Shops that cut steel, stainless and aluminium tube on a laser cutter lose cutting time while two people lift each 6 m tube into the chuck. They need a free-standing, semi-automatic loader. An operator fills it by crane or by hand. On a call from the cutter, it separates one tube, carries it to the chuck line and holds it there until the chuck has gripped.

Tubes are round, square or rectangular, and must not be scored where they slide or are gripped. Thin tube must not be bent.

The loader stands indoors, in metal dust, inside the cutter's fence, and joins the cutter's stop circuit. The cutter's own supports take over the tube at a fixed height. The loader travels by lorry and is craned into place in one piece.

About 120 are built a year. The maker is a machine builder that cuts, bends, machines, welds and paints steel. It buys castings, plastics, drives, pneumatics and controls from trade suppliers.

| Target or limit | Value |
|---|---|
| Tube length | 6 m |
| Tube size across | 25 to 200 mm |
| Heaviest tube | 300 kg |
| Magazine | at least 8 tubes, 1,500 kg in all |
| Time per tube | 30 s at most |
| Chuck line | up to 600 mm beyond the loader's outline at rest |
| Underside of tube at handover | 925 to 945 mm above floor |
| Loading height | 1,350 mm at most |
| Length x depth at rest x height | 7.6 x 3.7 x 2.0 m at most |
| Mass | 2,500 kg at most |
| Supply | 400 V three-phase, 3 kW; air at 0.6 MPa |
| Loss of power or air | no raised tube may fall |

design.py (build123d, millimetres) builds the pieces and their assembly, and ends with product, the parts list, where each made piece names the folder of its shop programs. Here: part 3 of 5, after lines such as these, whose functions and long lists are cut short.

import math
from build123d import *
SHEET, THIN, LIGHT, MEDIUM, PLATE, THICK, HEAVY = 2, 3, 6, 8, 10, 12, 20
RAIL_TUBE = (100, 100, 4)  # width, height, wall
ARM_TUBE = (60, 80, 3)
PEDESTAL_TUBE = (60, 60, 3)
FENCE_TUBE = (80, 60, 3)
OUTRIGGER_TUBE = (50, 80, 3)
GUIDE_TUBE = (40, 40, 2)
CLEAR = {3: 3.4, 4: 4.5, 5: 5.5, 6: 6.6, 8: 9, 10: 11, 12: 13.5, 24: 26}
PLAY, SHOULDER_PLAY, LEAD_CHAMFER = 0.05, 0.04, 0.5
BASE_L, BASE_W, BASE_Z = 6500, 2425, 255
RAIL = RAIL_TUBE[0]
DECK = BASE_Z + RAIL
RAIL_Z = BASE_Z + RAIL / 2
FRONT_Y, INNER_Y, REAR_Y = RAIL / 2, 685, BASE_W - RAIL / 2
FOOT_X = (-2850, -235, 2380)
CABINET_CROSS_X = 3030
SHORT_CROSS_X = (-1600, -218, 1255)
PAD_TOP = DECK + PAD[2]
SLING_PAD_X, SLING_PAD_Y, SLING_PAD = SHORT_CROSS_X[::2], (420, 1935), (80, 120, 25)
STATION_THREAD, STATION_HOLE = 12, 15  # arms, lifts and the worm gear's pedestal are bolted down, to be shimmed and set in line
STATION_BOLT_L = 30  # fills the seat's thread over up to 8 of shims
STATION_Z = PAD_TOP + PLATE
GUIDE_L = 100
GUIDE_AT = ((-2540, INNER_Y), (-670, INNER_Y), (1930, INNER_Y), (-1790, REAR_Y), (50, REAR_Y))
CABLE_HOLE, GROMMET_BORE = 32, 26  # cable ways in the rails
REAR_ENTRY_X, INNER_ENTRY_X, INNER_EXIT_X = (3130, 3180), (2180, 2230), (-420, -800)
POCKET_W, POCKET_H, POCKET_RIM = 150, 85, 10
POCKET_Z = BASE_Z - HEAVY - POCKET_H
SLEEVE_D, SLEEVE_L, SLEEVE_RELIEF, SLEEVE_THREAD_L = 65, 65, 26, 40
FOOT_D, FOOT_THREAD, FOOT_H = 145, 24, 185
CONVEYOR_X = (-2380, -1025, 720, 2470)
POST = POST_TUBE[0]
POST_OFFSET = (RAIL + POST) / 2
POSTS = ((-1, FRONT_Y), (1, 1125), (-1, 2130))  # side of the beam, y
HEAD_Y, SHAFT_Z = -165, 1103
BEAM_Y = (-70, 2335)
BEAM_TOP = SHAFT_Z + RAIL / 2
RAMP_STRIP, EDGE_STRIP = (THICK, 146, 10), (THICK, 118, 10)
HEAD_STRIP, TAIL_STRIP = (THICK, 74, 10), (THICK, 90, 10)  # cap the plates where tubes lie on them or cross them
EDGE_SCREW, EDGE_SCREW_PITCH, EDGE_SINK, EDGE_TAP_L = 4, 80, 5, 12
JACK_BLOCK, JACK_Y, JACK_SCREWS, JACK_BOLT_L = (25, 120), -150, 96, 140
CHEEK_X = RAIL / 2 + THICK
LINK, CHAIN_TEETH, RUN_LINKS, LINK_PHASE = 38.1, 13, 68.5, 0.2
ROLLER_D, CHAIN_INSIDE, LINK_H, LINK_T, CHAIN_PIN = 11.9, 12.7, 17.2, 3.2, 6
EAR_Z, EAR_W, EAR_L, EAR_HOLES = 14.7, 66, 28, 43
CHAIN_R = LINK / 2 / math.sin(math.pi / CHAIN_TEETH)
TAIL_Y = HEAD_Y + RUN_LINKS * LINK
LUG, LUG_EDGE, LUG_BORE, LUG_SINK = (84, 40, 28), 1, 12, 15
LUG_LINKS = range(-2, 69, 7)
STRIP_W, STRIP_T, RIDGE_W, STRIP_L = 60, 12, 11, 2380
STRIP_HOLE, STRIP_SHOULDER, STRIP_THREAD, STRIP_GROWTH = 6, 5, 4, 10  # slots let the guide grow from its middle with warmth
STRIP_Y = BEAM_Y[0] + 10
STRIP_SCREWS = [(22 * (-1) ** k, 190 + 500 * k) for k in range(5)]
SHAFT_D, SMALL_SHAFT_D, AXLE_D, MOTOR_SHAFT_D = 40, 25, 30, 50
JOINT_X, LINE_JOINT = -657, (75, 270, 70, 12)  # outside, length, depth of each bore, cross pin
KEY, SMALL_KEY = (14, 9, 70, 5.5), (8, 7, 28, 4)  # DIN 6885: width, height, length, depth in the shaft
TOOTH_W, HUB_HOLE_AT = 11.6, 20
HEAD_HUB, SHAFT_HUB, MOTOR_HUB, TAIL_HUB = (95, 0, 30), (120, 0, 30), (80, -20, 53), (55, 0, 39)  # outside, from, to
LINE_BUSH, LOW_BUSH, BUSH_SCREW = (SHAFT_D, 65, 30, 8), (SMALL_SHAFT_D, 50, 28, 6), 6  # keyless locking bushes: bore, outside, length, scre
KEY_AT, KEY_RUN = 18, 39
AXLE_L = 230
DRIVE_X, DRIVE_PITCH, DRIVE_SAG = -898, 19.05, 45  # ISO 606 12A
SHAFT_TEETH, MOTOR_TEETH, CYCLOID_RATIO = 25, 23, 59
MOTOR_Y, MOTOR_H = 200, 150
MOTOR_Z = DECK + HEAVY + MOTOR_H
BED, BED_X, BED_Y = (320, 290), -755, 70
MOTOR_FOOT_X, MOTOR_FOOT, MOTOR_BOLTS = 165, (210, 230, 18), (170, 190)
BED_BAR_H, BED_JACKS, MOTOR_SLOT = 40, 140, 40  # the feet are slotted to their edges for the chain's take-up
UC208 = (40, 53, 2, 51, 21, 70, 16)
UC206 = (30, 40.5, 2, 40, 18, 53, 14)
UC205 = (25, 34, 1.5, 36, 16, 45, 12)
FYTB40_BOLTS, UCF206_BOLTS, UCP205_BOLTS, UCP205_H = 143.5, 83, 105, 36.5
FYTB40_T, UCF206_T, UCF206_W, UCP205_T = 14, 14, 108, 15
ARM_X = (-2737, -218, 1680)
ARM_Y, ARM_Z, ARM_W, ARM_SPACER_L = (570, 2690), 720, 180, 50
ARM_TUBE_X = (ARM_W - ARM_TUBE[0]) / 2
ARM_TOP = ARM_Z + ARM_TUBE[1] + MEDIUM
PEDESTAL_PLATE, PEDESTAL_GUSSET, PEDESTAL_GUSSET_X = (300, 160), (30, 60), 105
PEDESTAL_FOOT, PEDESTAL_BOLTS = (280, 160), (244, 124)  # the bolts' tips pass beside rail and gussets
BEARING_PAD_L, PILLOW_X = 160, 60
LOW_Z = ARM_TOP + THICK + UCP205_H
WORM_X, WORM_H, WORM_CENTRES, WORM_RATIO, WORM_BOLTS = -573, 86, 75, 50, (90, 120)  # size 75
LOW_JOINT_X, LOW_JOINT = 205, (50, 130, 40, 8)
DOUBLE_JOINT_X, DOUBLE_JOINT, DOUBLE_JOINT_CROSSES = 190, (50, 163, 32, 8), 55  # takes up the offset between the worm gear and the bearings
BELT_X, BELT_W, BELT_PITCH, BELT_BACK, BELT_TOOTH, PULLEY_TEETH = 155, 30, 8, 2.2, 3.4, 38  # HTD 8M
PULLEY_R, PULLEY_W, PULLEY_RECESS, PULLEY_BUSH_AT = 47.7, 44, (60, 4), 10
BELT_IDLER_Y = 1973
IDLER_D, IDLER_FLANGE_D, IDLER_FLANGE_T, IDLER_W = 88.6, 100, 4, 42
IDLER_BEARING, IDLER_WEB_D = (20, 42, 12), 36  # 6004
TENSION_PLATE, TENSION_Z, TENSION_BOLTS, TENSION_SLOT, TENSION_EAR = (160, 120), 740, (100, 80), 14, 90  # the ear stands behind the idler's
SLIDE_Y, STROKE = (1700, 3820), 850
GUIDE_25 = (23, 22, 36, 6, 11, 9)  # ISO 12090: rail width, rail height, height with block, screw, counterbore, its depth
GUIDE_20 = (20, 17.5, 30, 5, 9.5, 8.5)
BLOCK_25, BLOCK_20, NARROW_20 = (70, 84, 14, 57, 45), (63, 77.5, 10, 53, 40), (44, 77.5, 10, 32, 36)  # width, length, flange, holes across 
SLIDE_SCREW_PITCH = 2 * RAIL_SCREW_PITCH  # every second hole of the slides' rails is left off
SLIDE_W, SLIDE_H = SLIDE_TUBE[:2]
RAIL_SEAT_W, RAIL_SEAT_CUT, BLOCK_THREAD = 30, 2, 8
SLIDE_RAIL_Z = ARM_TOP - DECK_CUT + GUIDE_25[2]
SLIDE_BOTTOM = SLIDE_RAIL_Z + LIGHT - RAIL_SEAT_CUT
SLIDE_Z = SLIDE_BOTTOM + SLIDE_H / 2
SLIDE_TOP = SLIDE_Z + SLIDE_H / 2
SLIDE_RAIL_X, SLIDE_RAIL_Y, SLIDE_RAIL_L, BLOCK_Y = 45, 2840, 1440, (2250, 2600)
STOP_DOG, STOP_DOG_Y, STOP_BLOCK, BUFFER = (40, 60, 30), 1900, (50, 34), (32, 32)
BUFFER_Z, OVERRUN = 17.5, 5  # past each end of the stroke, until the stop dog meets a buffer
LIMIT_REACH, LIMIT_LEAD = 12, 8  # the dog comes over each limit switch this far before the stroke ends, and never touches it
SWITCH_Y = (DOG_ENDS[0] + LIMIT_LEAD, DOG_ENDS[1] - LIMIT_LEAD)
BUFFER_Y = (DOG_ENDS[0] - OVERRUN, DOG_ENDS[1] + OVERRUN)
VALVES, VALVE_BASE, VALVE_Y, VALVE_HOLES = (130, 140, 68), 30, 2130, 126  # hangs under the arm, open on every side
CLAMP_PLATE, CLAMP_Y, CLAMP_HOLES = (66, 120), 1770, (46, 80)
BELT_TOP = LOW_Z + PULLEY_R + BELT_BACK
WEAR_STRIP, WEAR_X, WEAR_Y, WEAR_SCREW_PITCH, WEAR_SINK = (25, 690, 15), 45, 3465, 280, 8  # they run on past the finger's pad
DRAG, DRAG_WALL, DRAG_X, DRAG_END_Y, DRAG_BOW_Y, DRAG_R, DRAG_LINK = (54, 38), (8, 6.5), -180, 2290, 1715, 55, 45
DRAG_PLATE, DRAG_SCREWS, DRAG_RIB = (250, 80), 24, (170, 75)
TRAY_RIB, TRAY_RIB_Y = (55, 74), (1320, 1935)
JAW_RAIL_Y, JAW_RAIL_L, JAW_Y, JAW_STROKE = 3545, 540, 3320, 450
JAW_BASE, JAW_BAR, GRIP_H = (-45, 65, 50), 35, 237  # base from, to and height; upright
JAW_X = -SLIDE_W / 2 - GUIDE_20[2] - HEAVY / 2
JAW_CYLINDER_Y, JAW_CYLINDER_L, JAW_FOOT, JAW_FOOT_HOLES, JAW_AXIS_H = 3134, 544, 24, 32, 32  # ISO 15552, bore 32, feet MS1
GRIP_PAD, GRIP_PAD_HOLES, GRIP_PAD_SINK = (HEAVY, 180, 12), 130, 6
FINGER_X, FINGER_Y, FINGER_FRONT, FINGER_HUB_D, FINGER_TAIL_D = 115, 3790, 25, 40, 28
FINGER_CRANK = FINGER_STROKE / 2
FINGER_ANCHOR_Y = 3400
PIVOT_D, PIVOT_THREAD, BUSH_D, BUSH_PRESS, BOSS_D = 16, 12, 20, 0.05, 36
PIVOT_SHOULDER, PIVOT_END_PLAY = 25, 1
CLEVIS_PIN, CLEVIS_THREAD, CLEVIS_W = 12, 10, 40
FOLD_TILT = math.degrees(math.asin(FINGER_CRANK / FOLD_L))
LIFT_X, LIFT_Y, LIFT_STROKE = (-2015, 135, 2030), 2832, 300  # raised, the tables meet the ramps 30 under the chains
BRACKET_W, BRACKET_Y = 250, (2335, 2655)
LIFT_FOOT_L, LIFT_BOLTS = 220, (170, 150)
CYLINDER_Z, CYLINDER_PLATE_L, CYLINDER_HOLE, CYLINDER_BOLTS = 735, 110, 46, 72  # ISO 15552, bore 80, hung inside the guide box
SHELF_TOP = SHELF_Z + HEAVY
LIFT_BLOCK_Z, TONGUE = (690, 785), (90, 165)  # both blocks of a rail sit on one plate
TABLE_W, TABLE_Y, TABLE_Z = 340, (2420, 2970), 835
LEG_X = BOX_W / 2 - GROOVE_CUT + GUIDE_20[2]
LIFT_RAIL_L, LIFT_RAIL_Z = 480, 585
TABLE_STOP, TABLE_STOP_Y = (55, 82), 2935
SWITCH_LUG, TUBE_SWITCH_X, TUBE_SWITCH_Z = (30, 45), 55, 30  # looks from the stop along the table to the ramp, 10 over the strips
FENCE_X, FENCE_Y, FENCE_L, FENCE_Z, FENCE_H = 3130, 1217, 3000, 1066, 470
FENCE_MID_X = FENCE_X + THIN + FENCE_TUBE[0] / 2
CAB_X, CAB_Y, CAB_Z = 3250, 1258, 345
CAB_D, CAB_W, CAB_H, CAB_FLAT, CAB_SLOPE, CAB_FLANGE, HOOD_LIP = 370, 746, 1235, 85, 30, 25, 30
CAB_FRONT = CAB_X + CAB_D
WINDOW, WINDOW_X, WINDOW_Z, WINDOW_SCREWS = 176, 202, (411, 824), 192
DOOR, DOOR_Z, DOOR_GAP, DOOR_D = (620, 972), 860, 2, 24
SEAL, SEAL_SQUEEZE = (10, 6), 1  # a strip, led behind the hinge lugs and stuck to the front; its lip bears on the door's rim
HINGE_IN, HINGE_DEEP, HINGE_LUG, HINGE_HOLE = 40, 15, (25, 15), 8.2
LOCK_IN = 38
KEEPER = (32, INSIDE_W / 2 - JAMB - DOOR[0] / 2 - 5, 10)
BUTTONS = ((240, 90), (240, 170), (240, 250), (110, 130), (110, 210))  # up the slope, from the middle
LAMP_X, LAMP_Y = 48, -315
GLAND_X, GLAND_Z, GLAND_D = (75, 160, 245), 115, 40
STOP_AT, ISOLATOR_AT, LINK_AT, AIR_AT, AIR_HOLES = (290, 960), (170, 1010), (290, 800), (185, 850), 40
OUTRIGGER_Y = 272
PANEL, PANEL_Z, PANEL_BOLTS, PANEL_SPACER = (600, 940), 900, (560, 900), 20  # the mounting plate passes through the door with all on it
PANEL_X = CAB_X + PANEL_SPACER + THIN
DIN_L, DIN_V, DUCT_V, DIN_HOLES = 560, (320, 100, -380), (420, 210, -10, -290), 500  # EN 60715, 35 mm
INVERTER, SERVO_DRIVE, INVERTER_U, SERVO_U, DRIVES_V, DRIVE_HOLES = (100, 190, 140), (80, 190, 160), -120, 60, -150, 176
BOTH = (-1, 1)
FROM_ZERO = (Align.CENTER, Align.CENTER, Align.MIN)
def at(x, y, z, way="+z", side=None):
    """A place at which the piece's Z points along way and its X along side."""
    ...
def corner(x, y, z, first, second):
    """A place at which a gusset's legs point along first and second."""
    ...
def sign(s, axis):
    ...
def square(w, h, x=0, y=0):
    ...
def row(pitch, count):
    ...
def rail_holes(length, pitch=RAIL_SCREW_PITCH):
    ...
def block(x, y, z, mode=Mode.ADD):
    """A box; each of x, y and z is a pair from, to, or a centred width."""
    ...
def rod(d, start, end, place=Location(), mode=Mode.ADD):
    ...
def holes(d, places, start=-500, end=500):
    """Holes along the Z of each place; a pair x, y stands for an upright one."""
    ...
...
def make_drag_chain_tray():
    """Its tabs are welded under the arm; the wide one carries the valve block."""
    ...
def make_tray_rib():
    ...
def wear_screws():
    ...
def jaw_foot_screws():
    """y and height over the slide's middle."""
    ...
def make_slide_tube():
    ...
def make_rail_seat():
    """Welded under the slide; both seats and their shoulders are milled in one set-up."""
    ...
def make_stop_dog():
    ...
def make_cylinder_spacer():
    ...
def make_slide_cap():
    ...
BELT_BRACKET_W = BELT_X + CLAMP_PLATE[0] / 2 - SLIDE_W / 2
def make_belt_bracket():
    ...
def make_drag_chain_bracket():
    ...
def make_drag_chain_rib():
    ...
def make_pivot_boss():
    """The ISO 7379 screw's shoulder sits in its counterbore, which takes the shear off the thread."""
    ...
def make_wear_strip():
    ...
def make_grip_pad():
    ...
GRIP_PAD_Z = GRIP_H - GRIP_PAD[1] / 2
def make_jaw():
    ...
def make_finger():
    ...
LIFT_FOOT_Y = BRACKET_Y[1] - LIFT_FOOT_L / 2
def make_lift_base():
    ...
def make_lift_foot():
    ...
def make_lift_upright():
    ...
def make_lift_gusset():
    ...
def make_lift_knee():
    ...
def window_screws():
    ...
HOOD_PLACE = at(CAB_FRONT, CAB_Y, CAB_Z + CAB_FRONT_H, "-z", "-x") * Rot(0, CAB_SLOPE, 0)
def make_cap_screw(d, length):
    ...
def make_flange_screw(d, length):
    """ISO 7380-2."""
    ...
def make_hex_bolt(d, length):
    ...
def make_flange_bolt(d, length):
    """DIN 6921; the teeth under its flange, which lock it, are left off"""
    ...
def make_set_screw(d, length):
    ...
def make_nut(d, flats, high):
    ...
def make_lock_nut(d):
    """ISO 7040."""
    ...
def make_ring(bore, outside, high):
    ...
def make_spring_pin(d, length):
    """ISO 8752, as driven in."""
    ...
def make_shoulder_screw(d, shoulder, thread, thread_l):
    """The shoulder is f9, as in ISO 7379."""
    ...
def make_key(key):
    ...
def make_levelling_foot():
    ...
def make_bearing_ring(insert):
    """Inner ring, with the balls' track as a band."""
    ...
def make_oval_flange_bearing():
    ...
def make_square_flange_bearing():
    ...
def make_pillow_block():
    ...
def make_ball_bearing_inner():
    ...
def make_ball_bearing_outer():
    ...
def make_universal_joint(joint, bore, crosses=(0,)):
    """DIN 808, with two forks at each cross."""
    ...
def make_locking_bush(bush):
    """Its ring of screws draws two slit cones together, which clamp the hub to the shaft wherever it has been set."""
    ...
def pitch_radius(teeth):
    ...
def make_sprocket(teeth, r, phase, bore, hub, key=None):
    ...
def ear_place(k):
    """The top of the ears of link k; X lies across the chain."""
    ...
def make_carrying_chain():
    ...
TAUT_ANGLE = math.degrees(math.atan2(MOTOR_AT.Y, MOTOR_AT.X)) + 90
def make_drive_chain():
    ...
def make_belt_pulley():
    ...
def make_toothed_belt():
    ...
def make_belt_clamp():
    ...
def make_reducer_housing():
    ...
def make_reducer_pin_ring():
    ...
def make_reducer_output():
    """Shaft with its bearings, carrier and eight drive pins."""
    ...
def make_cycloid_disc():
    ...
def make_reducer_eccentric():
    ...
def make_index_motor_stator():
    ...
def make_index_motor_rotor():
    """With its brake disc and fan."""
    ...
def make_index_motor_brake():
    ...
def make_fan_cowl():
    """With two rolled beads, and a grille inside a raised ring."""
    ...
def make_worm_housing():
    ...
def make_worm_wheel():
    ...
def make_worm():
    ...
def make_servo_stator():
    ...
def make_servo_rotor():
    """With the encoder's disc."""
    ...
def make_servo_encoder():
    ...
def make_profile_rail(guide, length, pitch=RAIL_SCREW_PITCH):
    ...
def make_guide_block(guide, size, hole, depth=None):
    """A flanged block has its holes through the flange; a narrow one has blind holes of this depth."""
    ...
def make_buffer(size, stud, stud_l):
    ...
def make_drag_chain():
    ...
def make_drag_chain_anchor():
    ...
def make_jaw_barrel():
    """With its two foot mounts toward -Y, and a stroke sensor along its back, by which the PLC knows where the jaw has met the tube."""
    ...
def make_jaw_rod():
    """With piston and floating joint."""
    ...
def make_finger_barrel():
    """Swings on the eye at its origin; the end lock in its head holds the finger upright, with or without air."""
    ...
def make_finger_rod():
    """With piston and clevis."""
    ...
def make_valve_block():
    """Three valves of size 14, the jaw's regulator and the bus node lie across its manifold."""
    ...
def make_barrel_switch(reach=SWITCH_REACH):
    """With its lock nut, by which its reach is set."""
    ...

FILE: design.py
def make_signal_lamp():
    with BuildPart() as part:
        spun([(0, -20), (11, -20), (11, 0), (35, 0), (35, 12), (13, 22), (13, 100), (28, 100), (28, 160), (26, 162), (20, 236), (0, 236)])
    return part.part


def make_cable_gland():
    with BuildPart() as part:
        rod(GLAND_D, -14, 0)
        hexagon(46, 0, 7)
        spun([(0, 7), (23, 7), (23, 26), (18, 34), (0, 34)])
        Hole(14)
    return part.part


def make_grommet(inside, hole, wall):
    bore, neck = inside / 2, hole / 2
    with BuildPart() as part:
        spun([(bore, 2), (neck + 3, 2), (neck + 3, 0), (neck, 0), (neck, -wall), (neck + 1, -wall), (neck - 1, -wall - 3), (bore, -wall - 3)])
    return part.part


def make_mains_inlet():
    with BuildPart() as part:
        rod(GLAND_D, -14, 0)
        hexagon(46, 0, 7)
        rod(44, 7, 34)
        rod(38, 10, 34, mode=Mode.SUBTRACT)
        with Locations((0, 0, 10)), PolarLocations(12, 5):
            Cylinder(2.5, 18, align=FROM_ZERO)
    return part.part


def filter_frame():
    """Its filter mat fills the window."""
    rounded(WINDOW_SCREWS + 12, WINDOW_SCREWS + 12, 4, 0, 20)
    block(WINDOW - 2, WINDOW - 2, (0, 6), Mode.SUBTRACT)
    holes(3, window_screws(), 0, 10)


def make_filter_fan():
    """The fan stands behind its filter along Z."""
    with BuildPart() as part:
        filter_frame()
        rounded(120, 120, 8, 20, 58)
        rod(114, 22, 58, mode=Mode.SUBTRACT)
        rod(44, 22, 54)
        with Locations((0, 0, 40)), PolarLocations(37, 7), Locations(Rot(35, 0, 0)):
            Box(36, 26, 2)
    return part.part


def make_outlet_filter():
    with BuildPart() as part:
        filter_frame()
    return part.part


def make_door_seal():
    inside = [size - 2 * SEAL_SQUEEZE for size in DOOR]
    with BuildPart() as part:
        with BuildSketch():
            Rectangle(*(size + 2 * SEAL[0] for size in inside))
            Rectangle(*inside, mode=Mode.SUBTRACT)
        extrude(amount=SEAL[1])
    return part.part


LOCK_DEPTH = SHEET + KEEPER[0]


def make_lock_housing():
    with BuildPart() as part:
        rounded(25, 70, 8, 0, 3)
        rod(22, -LOCK_DEPTH + 2 * PLAY, 0)
        Hole(5 + PLAY)
        rod(14 + 2 * PLAY, -6 - PLAY, 3, mode=Mode.SUBTRACT)
    return part.part


def make_lock_spindle():
    with BuildPart() as part:
        rod(14, -6, 2)
        rod(10, -LOCK_DEPTH, -6)
        block(8, 8, (-LOCK_DEPTH - 4, -LOCK_DEPTH))
        block(2, 10, (0, 2), Mode.SUBTRACT)
        rod(6, -LOCK_DEPTH - 4, -LOCK_DEPTH + 8, mode=Mode.SUBTRACT)
    return part.part


def make_lock_tongue():
    with BuildPart() as part:
        with BuildSketch():
            with Locations((-20, 0)):
                SlotCenterToCenter(40, 18)
        extrude(amount=4)
        chamfer(part.edges().group_by(Axis.Z)[-1], 2)  # draws the door in as it turns behind the keeper
        block(8, 8, (0, 4), Mode.SUBTRACT)
    return part.part


def make_din_rail():
    half = [(13.5, 0), (13.5, 6.5), (17.5, 6.5), (17.5, 7.5), (12.5, 7.5), (12.5, 1)]
    with BuildPart() as part:
        prism(half + [(-y, z) for y, z in reversed(half)], -DIN_L / 2, DIN_L / 2, Plane.YZ)
        holes(CLEAR[4], [(u, 0) for u in row(DIN_HOLES, 2)])
    return part.part


def make_wire_duct():
    with BuildPart() as part:
        block(DIN_L, 40, (0, 50))
        block(DIN_L, 37, (1.5, 50), Mode.SUBTRACT)
        with Locations(*((u, 0, 35) for u in row(40, 13))):
            Box(14, 40, 40, mode=Mode.SUBTRACT)
        holes(CLEAR[4], [(u, 0) for u in row(DIN_HOLES, 2)])
    return part.part


def make_rail_device(w, h, d):
    """Clips on an EN 60715 rail; its terminals are on the steps above and below."""
    with BuildPart() as part:
        block(w, h, (5, 0.7 * d))
        block(w, 0.55 * h, (0.7 * d, d))
        block(w, 35, (6.5, 7.5), Mode.SUBTRACT)
        block(w, 34, (5, 6.5), Mode.SUBTRACT)
    return part.part


def make_drive_unit(size):
    w, h, d = size
    with BuildPart() as part:
        block(w, h, (0, 3))
        block(w, h - 32, (3, d))
        with Locations(*((u, 0, 20) for u in row(12, int(w // 12) - 1))):
            Box(7, h, 30, mode=Mode.SUBTRACT)
        holes(CLEAR[4], [(0, v) for v in row(DRIVE_HOLES, 2)], 0, 3)
    return part.part


# Places
def along_x(x, y, z):
    return at(x, y, z, "+x")


def along_y(x, y, z):
    return at(x, y, z, "+y")


FEET = [(x, y, s) for x in FOOT_X for y, s in ((FRONT_Y, 1), (REAR_Y, -1))]  # s points into the base
GROMMETS = [place for y, entries, exits in ((INNER_Y, INNER_ENTRY_X, INNER_EXIT_X), (REAR_Y, REAR_ENTRY_X, ARM_X))
            for place in [at(x, y, BASE_Z, "-z") for x in entries] + [along_y(x, y + RAIL / 2, RAIL_Z) for x in exits]]
POST_AT = [(x + side * POST_OFFSET, y, side) for x in CONVEYOR_X for side, y in POSTS]
CHEEKS = [(x, s) for x in CONVEYOR_X for s in BOTH]
PEDESTALS = [(x, y) for x in ARM_X for y in (INNER_Y, REAR_Y)]
STANDS = [(x, y, ARM_Z) for x, y in PEDESTALS] + [(WORM_X, INNER_Y, LOW_Z - WORM_H - THICK)]  # the last carries the worm gear
STAND_SPACERS = [(x, y, z) for x, y, top in STANDS for z in (STATION_Z + PEDESTAL_TUBE[1] / 2, top - PEDESTAL_TUBE[1] / 2)]
WORM_FOOT_Z = LOW_Z - WORM_H
MOTOR_PLACE = along_x(DRIVE_X, MOTOR_Y, MOTOR_Z)
WORM_PLACE = along_x(WORM_X, INNER_Y, LOW_Z)
HEAD_BEARINGS = [at(x + s * CHEEK_X, HEAD_Y, SHAFT_Z, sign(s, "x")) for x, s in CHEEKS]
TAIL_PLATES = [along_x(x + s * (RAIL + THICK) / 2 - THICK / 2, TAIL_Y, SHAFT_Z) for x, s in CHEEKS]
TAIL_BEARINGS = [at(x + s * (CHEEK_X + LIGHT), TAIL_Y, SHAFT_Z, sign(s, "x")) for x, s in CHEEKS]
RAMP_STRIPS, EDGE_STRIPS, TAIL_STRIPS = ([place * seat for place in TAIL_PLATES] for seat in (RAMP_SEAT, EDGE_SEAT, TAIL_SEAT))
HEAD_PLATES = [along_x(x + s * (RAIL + THICK) / 2 - THICK / 2, HEAD_Y, SHAFT_Z) for x, s in CHEEKS]
HEAD_STRIPS = [place * seat for place in HEAD_PLATES for seat in HEAD_SEATS]
LUG_SWITCH, HOME_SWITCH = (at(CONVEYOR_X[1] - CHEEK_X, y + u, SHAFT_Z + v, "-x") for y, (u, v) in ((TAIL_Y, lug_switch()), (HEAD_Y, home_switch())))
PILLOW_BLOCKS = [at(x + s * (PILLOW_X + UC205[4]), INNER_Y, LOW_Z, sign(-s, "x")) for x in ARM_X for s in BOTH]
CHAINS = [along_x(x, HEAD_Y, SHAFT_Z) for x in CONVEYOR_X]
LUGS = [chain * ear_place(k) for chain in CHAINS for k in LUG_LINKS]
DRIVE_HUB = along_x(DRIVE_X, HEAD_Y, SHAFT_Z)
IDLER_HUBS = [along_x(x, TAIL_Y, SHAFT_Z) for x in CONVEYOR_X]
PULLEYS = [along_x(x + BELT_X, INNER_Y, LOW_Z) for x in ARM_X]
BELT_IDLERS = [along_x(x + BELT_X - IDLER_W / 2, BELT_IDLER_Y, LOW_Z) for x in ARM_X]
IDLER_BEARINGS = [place * Pos(0, 0, z) for place in BELT_IDLERS for z in (0, IDLER_W - IDLER_BEARING[2])]
SLIDE_RAILS = [at(x + s * SLIDE_RAIL_X, SLIDE_RAIL_Y, SLIDE_RAIL_Z, "-z") for x in ARM_X for s in BOTH]
SLIDE_BLOCKS = [at(x + s * SLIDE_RAIL_X, y, SLIDE_RAIL_Z, "-z") for x in ARM_X for s in BOTH for y in BLOCK_Y]
JAW_RAILS = [at(x - SLIDE_W / 2, JAW_RAIL_Y, SLIDE_Z, "-x", "+z") for x in ARM_X]
JAWS = [along_x(x + JAW_X, JAW_Y, SLIDE_Z) for x in ARM_X]
JAW_CYLINDERS = [at(x + JAW_X, JAW_CYLINDER_Y, SLIDE_Z, "+y", "-z") for x in ARM_X]
FINGERS = [along_x(x + FINGER_X, FINGER_Y, SLIDE_Z) for x in ARM_X]
FOLD_CYLINDERS = [Pos(x + FINGER_X, FINGER_ANCHOR_Y, SLIDE_Z) * Rot(-90 - FOLD_TILT, 0, 0) for x in ARM_X]
JAW_PADS = [along_y(x + JAW_X, JAW_Y + JAW_BASE[1], SLIDE_Z + GRIP_PAD_Z) for x in ARM_X]
FINGER_PADS = [at(x + FINGER_X, FINGER_Y + FINGER_FRONT, SLIDE_Z + GRIP_PAD_Z, "-y") for x in ARM_X]
LIFT_SIDES = [(x, s) for x in LIFT_X for s in BOTH]
LIFT_RAILS = [at(x + s * LEG_X, LIFT_Y, LIFT_RAIL_Z, sign(-s, "x")) for x, s in LIFT_SIDES]
LIFT_BLOCKS = [at(x + s * LEG_X, LIFT_Y, z, sign(-s, "x")) for x, s in LIFT_SIDES for z in LIFT_BLOCK_Z]
LIFT_CYLINDERS = [at(x, LIFT_Y, CYLINDER_Z, "+z", "+y") for x in LIFT_X]
TABLE_TOP = TABLE_Z + THICK
TUBE_SWITCHES = [along_y(x + TUBE_SWITCH_X, TABLE_STOP_Y + LIGHT, TABLE_TOP + TUBE_SWITCH_Z) for x in LIFT_X]
FENCE_RAIL_Z = (FENCE_Z + FENCE_TUBE[1] / 2, FENCE_Z + FENCE_H - FENCE_TUBE[1] / 2)
END_SEATS = [at(s * FENCE_MID_X, y, DECK) for s in BOTH for y in (FRONT_Y, REAR_Y)]
OUTRIGGERS = [CAB_Y + s * OUTRIGGER_Y for s in BOTH]
OUTRIGGER_TUBES = [y + v for y in OUTRIGGERS for v in row(OUTRIGGER_TUBE[0], 2)]
FLANGE_X = CABINET_CROSS_X + RAIL / 2
VENT_SIDE = along_y(CAB_X, CAB_Y - CAB_W / 2, CAB_Z)
FAR_Y = CAB_Y + CAB_W / 2
WINDOWS = [VENT_SIDE * Pos(-WINDOW_X, z, SHEET) for z in WINDOW_Z]
BUTTON_PLACES = [HOOD_PLACE * at(u, v, 0, "-z") for u, v in BUTTONS]
LAMP_PLACE = at(CAB_X + LAMP_X, CAB_Y + LAMP_Y, CAB_Z + CAB_H)
STOP_PLACE, ISOLATOR_PLACE, LINK_PLACE, AIR_PLACE = (along_y(CAB_X + x, FAR_Y, CAB_Z + z) for x, z in (STOP_AT, ISOLATOR_AT, LINK_AT, AIR_AT))
STOP_PLACES = [STOP_PLACE, BUTTON_PLACES[-1]]  # one faces the cutter
GLANDS = [along_y(CAB_X + x, FAR_Y, CAB_Z + GLAND_Z) for x in GLAND_X]
LOCK_PLACE = along_x(CAB_FRONT, CAB_Y - DOOR[0] / 2 + LOCK_IN, DOOR_Z)
HINGE_X, HINGE_Y = CAB_FRONT - HINGE_DEEP, CAB_Y + DOOR[0] / 2 - HINGE_IN
STAY_PLACE = at(HINGE_X, HINGE_Y, DOOR_Z - DOOR[1] / 2 + SHEET)
EARTH_STUDS = [  # on the cabinet's floor, its door, its back cover and the frame's nearest foot pocket
    at(CAB_X + 140, CAB_Y + 60, CAB_Z + SHEET, "+z", "-y"), at(CAB_FRONT - SHEET, HINGE_Y - 45, CAB_Z + 160, "-x", "-z"),
    at(CAB_X, CAB_Y - 200, CAB_Z + 45, "+x", "+y"), at(FOOT_X[2], REAR_Y - RAIL / 2, POCKET_Z + POCKET_H / 2, "-y", "+x")]
PANEL_PLACE = along_x(PANEL_X, CAB_Y, PANEL_Z)
DEVICES = {  # width, height, depth; place along its rail; rail
    "Main breaker": ((54, 82, 72), -220, 0), "Control breaker": ((36, 82, 72), -160, 0), "Contactor": ((45, 80, 90), -80, 0),
    "Power supply": ((40, 124, 114), 80, 0), "Fuse block": ((32, 70, 60), 122, 0), "Safety relay": ((23, 100, 112), 160, 0), "PLC": ((150, 90, 84), -120, 1),
    "Brake relay": ((16, 80, 64), 40, 1), "Terminal block": ((372, 52, 48), 0, 2)}


def device_at(name, shift=0):
    return PANEL_PLACE * Pos(DEVICES[name][1] + shift, DIN_V[DEVICES[name][2]])


def on(places, points, z=0):
    """Points x, y at height z on each of the places."""
    return [place * Pos(x, y, z) for place in places for x, y in points]


def hub_screws(hubs, bore, key):
    return [hub * at(x, y, HUB_HOLE_AT, way) for hub in hubs for x, y, way in ((0, bore / 2 - key[3] + key[1] + 12, "+y"), (-bore / 2 - 12, 0, "-x"))]


def ring_screws(bearings, insert):
    return [place * at(0, insert[0] / 2 + 6, insert[3] - 5, "+y") for place in bearings]


def keys(hubs, bore, key):
    return [hub * at(0, bore / 2 - key[3], KEY_AT, "+y", "+z") for hub in hubs]


PLACED = {}


def copies(name, piece, places):
    PLACED[name] = (piece.bounding_box(optimal=False), places)
    return [Part(piece.wrapped.Moved(place.wrapped)) for place in places]


if __name__ == "__main__":
    assembly = Compound(children=[
        *copies("Front rail", make_front_rail(), [along_x(x, FRONT_Y, RAIL_Z) for x in (-RAIL_L, 0)]),  # Front rail
        *copies("Left rear rail", make_left_rear_rail(), [along_x(-RAIL_L, REAR_Y, RAIL_Z)]),  # Left rear rail
        *copies("Right rear rail", make_right_rear_rail(), [along_x(0, REAR_Y, RAIL_Z)]),  # Right rear rail
        *copies("Inner rail", make_inner_rail(), [along_x(FOOT_X[0] + RAIL / 2, INNER_Y, RAIL_Z)]),  # Inner rail
        *copies("Rail cap", make_rail_cap(), [at(s * (BASE_L / 2 - THIN), y, RAIL_Z, sign(s, "x")) for y in (FRONT_Y, REAR_Y) for s in BOTH]),  # Rail cap
        *copies("End cross member", make_end_cross_member(), [at(x, RAIL, RAIL_Z, "+y", sign(x, "x")) for x in FOOT_X[::2]]),  # End cross member
        *copies("Cabinet cross member", make_cabinet_cross_member(), [along_y(CABINET_CROSS_X, RAIL, RAIL_Z)]),  # Cabinet cross member
        *copies("Long cross member", make_long_cross_member(), [along_y(x - POST_OFFSET, INNER_Y + RAIL / 2, RAIL_Z) for x in CONVEYOR_X[:3]]),  # Long cross member
        *copies("Short cross member", make_short_cross_member(), [at(x, RAIL, RAIL_Z, "+y", "-x" if x in SLING_PAD_X else "+x") for x in (*SHORT_CROSS_X, BED_X)]),  # Short cross member
        *copies("Post stub", make_post_stub(), [along_x(x - POST_OFFSET + RAIL / 2, POSTS[1][1], RAIL_Z) for x in CONVEYOR_X]),  # Post stub
        *copies("Short sling beam", make_short_sling_beam(), [along_x(SLING_BEAM_X[0], SLING_PAD_Y[1], RAIL_Z)]),  # Short sling beam
        *copies("Long sling beam", make_long_sling_beam(), [along_x(SLING_BEAM_X[1], SLING_PAD_Y[1], RAIL_Z)]),  # Long sling beam
        *copies("Sling pad", make_sling_pad(), [at(x, y, DECK, side=side) for x in SLING_PAD_X for y, side in zip(SLING_PAD_Y, ("+x", "+y"))]),  # Sling pad
        *copies("Cable guide", make_cable_guide(), [along_y(x, y - GUIDE_L / 2, BASE_Z - GUIDE_TUBE[1] / 2) for x, y in GUIDE_AT]),  # Cable guide
        *copies("Pocket top", make_pocket_top(), [at(x, y, BASE_Z - HEAVY) for x, y, _ in FEET]),  # Pocket top
        *copies("Pocket cheek", make_pocket_cheek(), [at(x + s * (POCKET_W / 2 - THICK), y, POCKET_Z + POCKET_H / 2, sign(s, "x")) for x, y, _ in FEET for s in BOTH]),  # Pocket cheek
        *copies("Pocket back", make_pocket_back(), [at(x, y + s * (RAIL / 2 - PLATE), POCKET_Z + POCKET_H / 2, sign(s, "y")) for x, y, s in FEET]),  # Pocket back

        *copies("Pocket floor", make_pocket_floor(), [at(x, y, POCKET_Z - PLATE) for x, y, _ in FEET]),  # Pocket floor
        *copies("Foot sleeve", make_foot_sleeve(), [at(x, y, POCKET_Z - PLATE - SLEEVE_L) for x, y, _ in FEET]),  # Foot sleeve
        *copies("Levelling foot", make_levelling_foot(), [at(x, y, 0) for x, y, _ in FEET]),  # Levelling foot
        *copies("Foot lock nut", make_nut(FOOT_THREAD, 36, 12), [at(x, y, POCKET_Z) for x, y, _ in FEET]),  # Foot lock nut
        *copies("Grommet", make_grommet(GROMMET_BORE, CABLE_HOLE, RAIL_TUBE[2]), GROMMETS),  # Grommet
        *copies("Post pad", make_post_pad(), [at(x, y, DECK) for x, y, _ in POST_AT]),  # Post pad
        *copies("Conveyor post", make_conveyor_post(), [at(x, y, PAD_TOP) for x, y, _ in POST_AT]),  # Conveyor post
        *copies("Post cap", make_post_cap(), [at(x, y, BEAM_TOP - THIN) for x, y, _ in POST_AT]),  # Post cap
        *copies("Conveyor beam", make_conveyor_beam(), [along_y(x, BEAM_Y[0], SHAFT_Z) for x in CONVEYOR_X]),  # Conveyor beam
        *copies("Post gusset", make_post_gusset(), [corner(x - side * POST / 2, y + s * POST / 2, SHAFT_Z, sign(side, "x"), sign(s, "y")) for x, y, side in POST_AT for s in BOTH if 0 < y + s * POST < POSTS[2][1]]),  # Post gusset
        *copies("Head plate", make_head_plate(), HEAD_PLATES),  # Head plate
        *copies("Head strip", make_head_strip(), HEAD_STRIPS),  # Head strip
        *copies("Tail plate", make_tail_plate(), TAIL_PLATES),  # Tail plate
        *copies("Ramp strip", make_ramp_strip(), RAMP_STRIPS),  # Ramp strip
        *copies("Edge strip", make_edge_strip(), EDGE_STRIPS),  # Edge strip
        *copies("Tail strip", make_tail_strip(), TAIL_STRIPS),  # Tail strip
        *copies("Edge screw", make_cap_screw(EDGE_SCREW, 12), on(RAMP_STRIPS, RAMP_SCREWS, RAMP_STRIP[2] - EDGE_SINK) + on(EDGE_STRIPS, EDGE_SCREWS, EDGE_STRIP[2] - EDGE_SINK)
                + on(TAIL_STRIPS, RAMP_SCREWS, TAIL_STRIP[2] - EDGE_SINK) + on(HEAD_STRIPS, HEAD_SCREWS, HEAD_STRIP[2] - EDGE_SINK)),  # Edge screw
        *copies("Jack block", make_jack_block(), [along_y(x + s * (CHEEK_X + JACK_BLOCK[0] / 2), TAIL_Y + JACK_Y - HEAVY / 2, SHAFT_Z) for x, s in CHEEKS]),  # Jack block
        *copies("Jack block screw", make_cap_screw(8, 35), [at(x + s * (CHEEK_X + JACK_BLOCK[0]), TAIL_Y + JACK_Y, SHAFT_Z + v, sign(s, "x")) for x, s in CHEEKS for v in row(JACK_SCREWS, 2)]),  # Jack block screw
        *copies("Chain guide", make_chain_guide(), [along_y(x, STRIP_Y, BEAM_TOP) for x in CONVEYOR_X]),  # Chain guide
        *copies("Guide screw", make_shoulder_screw(STRIP_SHOULDER, STRIP_T, STRIP_THREAD, 8), [at(x + u, STRIP_Y + y, BEAM_TOP + STRIP_T) for x in CONVEYOR_X for u, y in STRIP_SCREWS]),  # Guide screw
        *copies("Head bearing", make_oval_flange_bearing(), HEAD_BEARINGS),  # Head bearing
        *copies("Head bearing ring", make_bearing_ring(UC208), HEAD_BEARINGS),  # Head bearing ring
        *copies("Head bearing bolt", make_flange_bolt(12, 30), on(HEAD_BEARINGS, [(u, 0) for u in row(FYTB40_BOLTS, 2)], FYTB40_T)),  # Head bearing bolt
        *copies("Tail bearing", make_square_flange_bearing(), TAIL_BEARINGS),  # Tail bearing
        *copies("Tail bearing ring", make_bearing_ring(UC206), TAIL_BEARINGS),  # Tail bearing ring
        *copies("Bearing plate", make_bearing_plate(), [along_x(x + s * (CHEEK_X + LIGHT / 2) - LIGHT / 2, TAIL_Y, SHAFT_Z) for x, s in CHEEKS]),  # Bearing plate
        *copies("Nut plate", make_nut_plate(), on(TAIL_BEARINGS, [(0, 0)], -LIGHT - THICK - PLATE)),  # Nut plate
        *copies("Tail bearing bolt", make_hex_bolt(10, 45), on(TAIL_BEARINGS, square(UCF206_BOLTS, UCF206_BOLTS), UCF206_T)),  # Tail bearing bolt
        *copies("Jack bolt", make_hex_bolt(12, JACK_BOLT_L), [at(x + s * (CHEEK_X + JACK_BLOCK[0] / 2), TAIL_Y - UCF206_W / 2 - JACK_BOLT_L, SHAFT_Z, "-y", "+z") for x, s in CHEEKS]),  # Jack bolt
        *copies("Jack nut", make_nut(12, 18, 10.8), [at(x + s * (CHEEK_X + JACK_BLOCK[0] / 2), TAIL_Y + JACK_Y + HEAVY / 2, SHAFT_Z, "+y", "+z") for x, s in CHEEKS]),  # Jack nut
        *copies("Idler axle", make_idler_axle(), on(IDLER_HUBS, [(0, 0)], -AXLE_L / 2)),  # Idler axle
        *copies("Tail sprocket", make_sprocket(2 * CHAIN_TEETH, CHAIN_R, 90 - (LINK_PHASE + 0.5) * 360 / CHAIN_TEETH, AXLE_D, TAIL_HUB, SMALL_KEY), IDLER_HUBS),  # Tail sprocket
        *copies("Short line shaft", make_short_line_shaft(), [along_x(LINE_SPANS[0][0], HEAD_Y, SHAFT_Z)]),  # Short line shaft
        *copies("Long line shaft", make_long_line_shaft(), [along_x(LINE_SPANS[1][0], HEAD_Y, SHAFT_Z)]),  # Long line shaft
        *copies("Line shaft joint", make_universal_joint(LINE_JOINT, SHAFT_D), [along_x(JOINT_X, HEAD_Y, SHAFT_Z)]),  # Line shaft joint
        *copies("Line shaft pin", make_spring_pin(LINE_JOINT[3], 70), [at(x, HEAD_Y, SHAFT_Z - 35) for x in LINE_PINS]),  # Line shaft pin
        *copies("Head sprocket", make_sprocket(2 * CHAIN_TEETH, CHAIN_R, 90 - LINK_PHASE * 360 / CHAIN_TEETH, LINE_BUSH[1], HEAD_HUB), CHAINS),  # Head sprocket
        *copies("Shaft sprocket", make_sprocket(SHAFT_TEETH, pitch_radius(SHAFT_TEETH), TAUT_ANGLE, LINE_BUSH[1], SHAFT_HUB), [DRIVE_HUB]),  # Shaft sprocket
        *copies("Sprocket bush", make_locking_bush(LINE_BUSH), on([*CHAINS, DRIVE_HUB], [(0, 0)], HEAD_HUB[2] - BUSH_SCREW)),  # Sprocket bush
        *copies("Motor sprocket", make_sprocket(MOTOR_TEETH, pitch_radius(MOTOR_TEETH), TAUT_ANGLE, MOTOR_SHAFT_D, MOTOR_HUB, KEY), [MOTOR_PLACE]),  # Motor sprocket
        *copies("Motor key", make_key(KEY), keys([MOTOR_PLACE], MOTOR_SHAFT_D, KEY)),  # Motor key
        *copies("Axle key", make_key(SMALL_KEY), keys(IDLER_HUBS, AXLE_D, SMALL_KEY)),  # Axle key
        *copies("Hub set screw", make_set_screw(8, 12), hub_screws([MOTOR_PLACE], MOTOR_SHAFT_D, KEY) + hub_screws(IDLER_HUBS, AXLE_D, SMALL_KEY)),  # Hub set screw
        *copies("Ring set screw", make_set_screw(6, 6), ring_screws(HEAD_BEARINGS, UC208) + ring_screws(TAIL_BEARINGS, UC206) + ring_screws(PILLOW_BLOCKS, UC205)),  # Ring set screw
        *copies("Carrying chain", make_carrying_chain(), CHAINS),  # Carrying chain
        *copies("Lug", make_lug(), LUGS),  # Lug
        *copies("Lug screw", make_flange_screw(5, 25), on(LUGS, [(u, 0) for u in row(EAR_HOLES, 2)], LUG[2] - LUG_SINK)),  # Lug screw
        *copies("Lug nut", make_lock_nut(5), [lug * at(u, 0, -LINK_T, "-z") for lug in LUGS for u in row(EAR_HOLES, 2)]),  # Lug nut
        *copies("Lug switch", make_barrel_switch(), [LUG_SWITCH, HOME_SWITCH]),  # Lug switch
        *copies("Motor bed", make_motor_bed(), [at(BED_X, BED_Y + BED[1] / 2, DECK)]),  # Motor bed
        *copies("Motor jack bar", make_motor_jack_bar(), [along_y(BED_X, BED_Y - HEAVY, DECK + BED_BAR_H / 2)]),  # Motor jack bar
        *copies("Motor jack screw", make_set_screw(10, 45), [at(x, MOTOR_Y - MOTOR_FOOT[1] / 2 - 45, DECK + (BED_BAR_H + HEAVY) / 2, "-y") for x in motor_jacks()]),  # Motor jack screw
        *copies("Reducer housing", make_reducer_housing(), [MOTOR_PLACE]),  # Reducer housing
        *copies("Reducer pin ring", make_reducer_pin_ring(), [MOTOR_PLACE]),  # Reducer pin ring
        *copies("Reducer output", make_reducer_output(), [MOTOR_PLACE]),  # Reducer output
        *copies("Cycloid disc", make_cycloid_disc(), on([MOTOR_PLACE], [(0, 0)], 233) + on([MOTOR_PLACE], [(0, 0)], 248)),  # Cycloid disc
        *copies("Reducer eccentric", make_reducer_eccentric(), [MOTOR_PLACE]),  # Reducer eccentric
        *copies("Index motor stator", make_index_motor_stator(), [MOTOR_PLACE]),  # Index motor stator
        *copies("Index motor rotor", make_index_motor_rotor(), [MOTOR_PLACE]),  # Index motor rotor
        *copies("Index motor brake", make_index_motor_brake(), [MOTOR_PLACE]),  # Index motor brake
        *copies("Fan cowl", make_fan_cowl(), [MOTOR_PLACE]),  # Fan cowl
        *copies("Motor bolt", make_flange_bolt(12, 30), [at(x, y, DECK + HEAVY + MOTOR_FOOT[2]) for x, y in motor_bolts()]),  # Motor bolt
        *copies("Drive chain", make_drive_chain(), [DRIVE_HUB]),  # Drive chain
        *copies("Pedestal plate", make_pedestal_plate(), [at(x, y, DECK) for x, y, _ in STANDS]),  # Pedestal plate
        *copies("Pedestal gusset", make_pedestal_gusset(), [corner(x + s * PEDESTAL_GUSSET_X, y + RAIL / 2, DECK, "+y", "-z") for x, y, _ in STANDS for s in BOTH if abs(x + s * PEDESTAL_GUSSET_X - FOOT_X[0]) > RAIL or y > INNER_Y]),  # Pedestal gusset
        *copies("Pedestal foot", make_pedestal_foot(), [at(x, y, PAD_TOP) for x, y, _ in STANDS]),  # Pedestal foot
        *copies("Pedestal bolt", make_flange_bolt(STATION_THREAD, STATION_BOLT_L), [at(u, v, STATION_Z) for x, y, _ in STANDS for u, v in square(*PEDESTAL_BOLTS, x, y)]),  # Pedestal bolt
        *copies("Pedestal post", make_pedestal_post(), [at(x + s * ARM_TUBE_X, y, STATION_Z) for x, y in PEDESTALS for s in BOTH]),  # Pedestal post
        *copies("Drive post", make_drive_post(), [at(WORM_X + s * ARM_TUBE_X, INNER_Y, STATION_Z) for s in BOTH]),  # Drive post
        *copies("Pedestal spacer", make_pedestal_spacer(), [along_y(x, y - PEDESTAL_TUBE[1] / 2 + THIN, z) for x, y, z in STAND_SPACERS]),  # Pedestal spacer
        *copies("Pedestal cap", make_pedestal_cap(), [at(x, y + s * (PEDESTAL_TUBE[1] / 2 - THIN), z, sign(s, "y")) for x, y, z in STAND_SPACERS for s in BOTH]),  # Pedestal cap
        *copies("Drive plate", make_drive_plate(), [at(WORM_X, INNER_Y, WORM_FOOT_Z - THICK)]),  # Drive plate
        *copies("Arm tube", make_arm_tube(), [at(x + s * ARM_TUBE_X, ARM_Y[0] + THIN, ARM_Z + ARM_TUBE[1] / 2, "+y", sign(s, "x")) for x in ARM_X for s in BOTH]),  # Arm tube
        *copies("Arm spacer", make_arm_spacer(), [at(x, y + s * THIN, ARM_Z + ARM_TUBE[1] / 2, sign(s, "y")) for x in ARM_X for y, s in zip(ARM_Y, (1, -1))]),  # Arm spacer
        *copies("Arm cap", make_arm_cap(), [at(x + u, y + s * THIN, ARM_Z + ARM_TUBE[1] / 2, sign(-s, "y")) for x in ARM_X for y, s in zip(ARM_Y, (1, -1)) for u in row(ARM_TUBE_X, 3)]),  # Arm cap
        *copies("Arm deck", make_arm_deck(), [at(x, ARM_MID_Y, ARM_TOP - MEDIUM) for x in ARM_X]),  # Arm deck
        *copies("Bearing pad", make_bearing_pad(), [at(x, INNER_Y, ARM_TOP) for x in ARM_X]),  # Bearing pad
        *copies("Buffer block", make_buffer_block(), [at(x, y + s * (BUFFER[1] + THICK), ARM_TOP + STOP_BLOCK[1] / 2, sign(-s, "y")) for x in ARM_X for y, s in zip(BUFFER_Y, BOTH)]),  # Buffer block
        *copies("Buffer", make_buffer(BUFFER, 6, 12), [at(x, y + s * BUFFER[1], ARM_TOP + BUFFER_Z, sign(-s, "y")) for x in ARM_X for y, s in zip(BUFFER_Y, BOTH)]),  # Buffer
        *copies("Tension pad", make_tension_pad(), [along_x(x + ARM_W / 2, BELT_IDLER_Y, TENSION_Z) for x in ARM_X]),  # Tension pad
        *copies("Drag chain tray", make_drag_chain_tray(), [at(x, VALVE_Y, ARM_Z - LIGHT) for x in ARM_X]),  # Drag chain tray
        *copies("Tray rib", make_tray_rib(), [corner(x - ARM_W / 2, y, ARM_Z, "-x", "+z") for x in ARM_X for y in TRAY_RIB_Y]),  # Tray rib
        *copies("Worm housing", make_worm_housing(), [WORM_PLACE]),  # Worm housing
        *copies("Worm wheel", make_worm_wheel(), [WORM_PLACE]),  # Worm wheel
        *copies("Worm", make_worm(), [WORM_PLACE]),  # Worm
        *copies("Servo stator", make_servo_stator(), [WORM_PLACE]),  # Servo stator
        *copies("Servo rotor", make_servo_rotor(), [WORM_PLACE]),  # Servo rotor
        *copies("Servo encoder", make_servo_encoder(), [WORM_PLACE]),  # Servo encoder
        *copies("Worm drive bolt", make_hex_bolt(8, 25), [at(x, y, WORM_FOOT_Z - THICK, "-z") for x, y in square(*WORM_BOLTS, WORM_X, INNER_Y)]),  # Worm drive bolt
        *copies("Pillow block", make_pillow_block(), PILLOW_BLOCKS),  # Pillow block
        *copies("Pillow block ring", make_bearing_ring(UC205), PILLOW_BLOCKS),  # Pillow block ring
        *copies("Pillow block bolt", make_flange_bolt(10, 30), [at(x + u, y, ARM_TOP + THICK + UCP205_T) for x in ARM_X for u, y in pillow_bolts()]),  # Pillow block bolt
        *copies("Left transfer shaft", make_left_transfer_shaft(), [along_x(LOW_SPANS[0][0], INNER_Y, LOW_Z)]),  # Left transfer shaft
        *copies("Right transfer shaft", make_right_transfer_shaft(), [along_x(LOW_SPANS[1][0], INNER_Y, LOW_Z)]),  # Right transfer shaft
        *copies("Transfer shaft joint", make_universal_joint(LOW_JOINT, SMALL_SHAFT_D), [along_x(LOW_JOINTS[0][0], INNER_Y, LOW_Z)]),  # Transfer shaft joint
        *copies("Double shaft joint", make_universal_joint(DOUBLE_JOINT, SMALL_SHAFT_D, row(DOUBLE_JOINT_CROSSES, 2)), [along_x(LOW_JOINTS[1][0], INNER_Y, LOW_Z)]),  # Double shaft joint
        *copies("Transfer shaft pin", make_spring_pin(LOW_JOINT[3], 50), [at(x, INNER_Y, LOW_Z - 25) for x in LOW_PINS]),  # Transfer shaft pin
        *copies("Belt pulley", make_belt_pulley(), PULLEYS),  # Belt pulley
        *copies("Pulley bush", make_locking_bush(LOW_BUSH), on(PULLEYS, [(0, 0)], PULLEY_BUSH_AT)),  # Pulley bush
        *copies("Tension plate", make_tension_plate(), [along_x(x + IDLER_FOOT_X - PLATE, BELT_IDLER_Y, TENSION_Z) for x in ARM_X]),  # Tension plate
        *copies("Tension bolt", make_flange_bolt(8, 20), [along_x(x + IDLER_FOOT_X, y, z) for x in ARM_X for y, z in square(*TENSION_BOLTS, BELT_IDLER_Y, TENSION_Z)]),  # Tension bolt
        *copies("Idler pin", make_idler_pin(), [along_x(x + IDLER_FOOT_X, BELT_IDLER_Y, LOW_Z) for x in ARM_X]),  # Idler pin
        *copies("Idler pin bolt", make_hex_bolt(12, 25), [at(x + IDLER_FOOT_X - PLATE, BELT_IDLER_Y, LOW_Z, "-x") for x in ARM_X]),  # Idler pin bolt
        *copies("Belt idler", make_belt_idler(), BELT_IDLERS),  # Belt idler
        *copies("Idler bearing inner", make_ball_bearing_inner(), IDLER_BEARINGS),  # Idler bearing inner
        *copies("Idler bearing outer", make_ball_bearing_outer(), IDLER_BEARINGS),  # Idler bearing outer
        *copies("Idler spacer", make_idler_spacer(), on(BELT_IDLERS, [(0, 0)], IDLER_BEARING[2])),  # Idler spacer
        *copies("Idler washer", make_ring(8.4, 24, 2), on(BELT_IDLERS, [(0, 0)], IDLER_W)),  # Idler washer
        *copies("Idler screw", make_cap_screw(8, 16), on(BELT_IDLERS, [(0, 0)], IDLER_W + 2)),  # Idler screw
        *copies("Toothed belt", make_toothed_belt(), PULLEYS),  # Toothed belt
        *copies("Slide block", make_guide_block(GUIDE_25, BLOCK_25, BLOCK_THREAD), SLIDE_BLOCKS),  # Slide block
        *copies("Slide block screw", make_cap_screw(BLOCK_THREAD, 20), [at(x + u, y, ARM_TOP - MEDIUM, "-z") for x in ARM_X for u, y in block_screws()]),  # Slide block screw
        *copies("Limit switch", make_barrel_switch(LIMIT_REACH), [at(ARM_X[1], y, ARM_TOP - MEDIUM, "-z") for y in SWITCH_Y]),  # Limit switch
        *copies("Valve block", make_valve_block(), [at(x, VALVE_Y, ARM_Z - LIGHT) for x in ARM_X]),  # Valve block
        *copies("Valve screw", make_cap_screw(5, 40), [at(x + u, y, ARM_Z - LIGHT - VALVE_BASE, "-z") for x in ARM_X for u, y in valve_screws()]),  # Valve screw
        *copies("Slide tube", make_slide_tube(), [along_y(x, SLIDE_Y[0] + THIN, SLIDE_Z) for x in ARM_X]),  # Slide tube
        *copies("Slide cap", make_slide_cap(), [at(x, y + s * THIN, SLIDE_Z, sign(-s, "y")) for x in ARM_X for y, s in zip(SLIDE_Y, (1, -1))]),  # Slide cap
        *copies("Belt bracket", make_belt_bracket(), [at(x + (SLIDE_W + BELT_BRACKET_W) / 2, CLAMP_Y, BELT_TOP + PLAY) for x in ARM_X]),  # Belt bracket
        *copies("Drag chain bracket", make_drag_chain_bracket(), [at(x + DRAG_X - DRAG[0] / 2 + DRAG_PLATE[0] / 2, DRAG_END_Y - DRAG_PLATE[1] / 2, SLIDE_TOP) for x in ARM_X]),  # Drag chain bracket
        *copies("Drag chain rib", make_drag_chain_rib(), [corner(x + DRAG_X - DRAG[0] / 2 + DRAG_PLATE[0] - 10, DRAG_END_Y - DRAG_PLATE[1] / 2, SLIDE_TOP + PLATE, "-x", "+z") for x in ARM_X]),  # Drag chain rib
        *copies("Pivot boss", make_pivot_boss(), [along_x(x + SLIDE_W / 2, y, SLIDE_Z) for x in ARM_X for y in (FINGER_ANCHOR_Y, FINGER_Y)]),  # Pivot boss
        *copies("Stop dog", make_stop_dog(), [at(x, STOP_DOG_Y, SLIDE_BOTTOM, "-z") for x in ARM_X]),  # Stop dog
        *copies("Rail seat", make_rail_seat(), on(SLIDE_RAILS, [(0, 0)], RAIL_SEAT_CUT - LIGHT)),  # Rail seat
        *copies("Slide rail", make_profile_rail(GUIDE_25, SLIDE_RAIL_L, SLIDE_SCREW_PITCH), SLIDE_RAILS),  # Slide rail
        *copies("Slide rail screw", make_cap_screw(6, 25), on(SLIDE_RAILS, [(0, v) for v in rail_holes(SLIDE_RAIL_L, SLIDE_SCREW_PITCH)], GUIDE_25[1] - GUIDE_25[5])),  # Slide rail screw
        *copies("Belt clamp", make_belt_clamp(), [at(x + BELT_X, CLAMP_Y, BELT_TOP + PLAY) for x in ARM_X]),  # Belt clamp
        *copies("Belt clamp bolt", make_flange_bolt(6, 16), [at(u, y, BELT_TOP + PLAY + LIGHT) for x in ARM_X for u, y in square(*CLAMP_HOLES, x + BELT_X, CLAMP_Y)]),  # Belt clamp bolt
        *copies("Wear strip", make_wear_strip(), [at(x + s * WEAR_X, WEAR_Y, SLIDE_TOP) for x in ARM_X for s in BOTH]),  # Wear strip
        *copies("Wear strip screw", make_cap_screw(5, 12), [at(x + u, y, SLIDE_TOP + WEAR_STRIP[2] - WEAR_SINK) for x in ARM_X for u, y in wear_screws()]),  # Wear strip screw
        *copies("Drag chain", make_drag_chain(), [Pos(x + DRAG_X, 0, 0) for x in ARM_X]),  # Drag chain
        *copies("Drag chain anchor", make_drag_chain_anchor(), [Pos(x + DRAG_X, 0, 0) for x in ARM_X]),  # Drag chain anchor
        *copies("Drag chain screw", make_cap_screw(5, 12), [at(x + u, y, z + DRAG_WALL[1]) for z in (SLIDE_TOP + PLATE, ARM_Z) for x in ARM_X for u, y in drag_screws()]),  # Drag chain screw
        *copies("Jaw rail", make_profile_rail(GUIDE_20, JAW_RAIL_L), JAW_RAILS),  # Jaw rail
        *copies("Jaw rail screw", make_cap_screw(5, 16), on(JAW_RAILS, [(0, v) for v in rail_holes(JAW_RAIL_L)], GUIDE_20[1] - GUIDE_20[5])),  # Jaw rail screw
        *copies("Jaw block", make_guide_block(GUIDE_20, NARROW_20, 5, 6), on(JAW_RAILS, [(0, JAW_Y - JAW_RAIL_Y)])),  # Jaw block
        *copies("Jaw", make_jaw(), JAWS),  # Jaw
        *copies("Jaw screw", make_cap_screw(5, 25), [jaw * at(v, u, -HEAVY / 2, "-z") for jaw in JAWS for u, v in square(*NARROW_20[3:])]),  # Jaw screw
        *copies("Jaw barrel", make_jaw_barrel(), JAW_CYLINDERS),  # Jaw barrel
        *copies("Jaw rod", make_jaw_rod(), JAW_CYLINDERS),  # Jaw rod
        *copies("Cylinder spacer", make_cylinder_spacer(), [at(x - SLIDE_W / 2, y, SLIDE_Z, "-x", "+z") for x in ARM_X for y, _ in jaw_foot_screws()[::2]]),  # Cylinder spacer
        *copies("Jaw cylinder screw", make_cap_screw(6, 20), [at(x + JAW_X + JAW_AXIS_H - 4, y, SLIDE_Z + z, "-x") for x in ARM_X for y, z in jaw_foot_screws()]),  # Jaw cylinder screw
        *copies("Finger", make_finger(), FINGERS),  # Finger
        *copies("Finger bush", make_ring(PIVOT_D, BUSH_D + BUSH_PRESS, HEAVY), on(FINGERS, [(0, 0)], -HEAVY / 2)),  # Finger bush
        *copies("Pivot screw", make_shoulder_screw(PIVOT_D, PIVOT_SHOULDER, PIVOT_THREAD, 18), [along_x(x + FINGER_X + (HEAVY + PIVOT_END_PLAY) / 2, y, SLIDE_Z) for x in ARM_X for y in (FINGER_ANCHOR_Y, FINGER_Y)]),  # Pivot screw
        *copies("Finger barrel", make_finger_barrel(), FOLD_CYLINDERS),  # Finger barrel
        *copies("Finger rod", make_finger_rod(), FOLD_CYLINDERS),  # Finger rod
        *copies("Clevis screw", make_shoulder_screw(CLEVIS_PIN, CLEVIS_W, CLEVIS_THREAD, 16), on(FINGERS, [(FINGER_CRANK, -FINGER_CRANK)], CLEVIS_W / 2)),  # Clevis screw
        *copies("Clevis nut", make_lock_nut(CLEVIS_THREAD), [finger * at(FINGER_CRANK, -FINGER_CRANK, -CLEVIS_W / 2, "-z") for finger in FINGERS]),  # Clevis nut
        *copies("Grip pad", make_grip_pad(), JAW_PADS + FINGER_PADS),  # Grip pad
        *copies("Grip pad screw", make_cap_screw(5, 16), on(JAW_PADS + FINGER_PADS, [(0, v) for v in row(GRIP_PAD_HOLES, 2)], GRIP_PAD[2] - GRIP_PAD_SINK)),  # Grip pad screw
        *copies("Lift base", make_lift_base(), [at(x, sum(BRACKET_Y) / 2, DECK) for x in LIFT_X]),  # Lift base
        *copies("Lift foot", make_lift_foot(), [at(x, LIFT_FOOT_Y, PAD_TOP) for x in LIFT_X]),  # Lift foot
        *copies("Lift bolt", make_flange_bolt(STATION_THREAD, STATION_BOLT_L), [at(u, v, STATION_Z) for x in LIFT_X for u, v in square(*LIFT_BOLTS, x, LIFT_FOOT_Y)]),  # Lift bolt
        *copies("Lift upright", make_lift_upright(), [along_y(x, BRACKET_Y[1], (PAD_TOP + SHELF_TOP) / 2) for x in LIFT_X]),  # Lift upright

        *copies("Lift gusset", make_lift_gusset(), [corner(x + s * (BRACKET_W - PLATE) / 2, BRACKET_Y[1], STATION_Z, "-y", "+z") for x, s in LIFT_SIDES]),  # Lift gusset
        *copies("Lift knee", make_lift_knee(), [corner(x + s * (BRACKET_W - PLATE) / 2, BASE_W, DECK, "+y", "-z") for x, s in LIFT_SIDES]),  # Lift knee
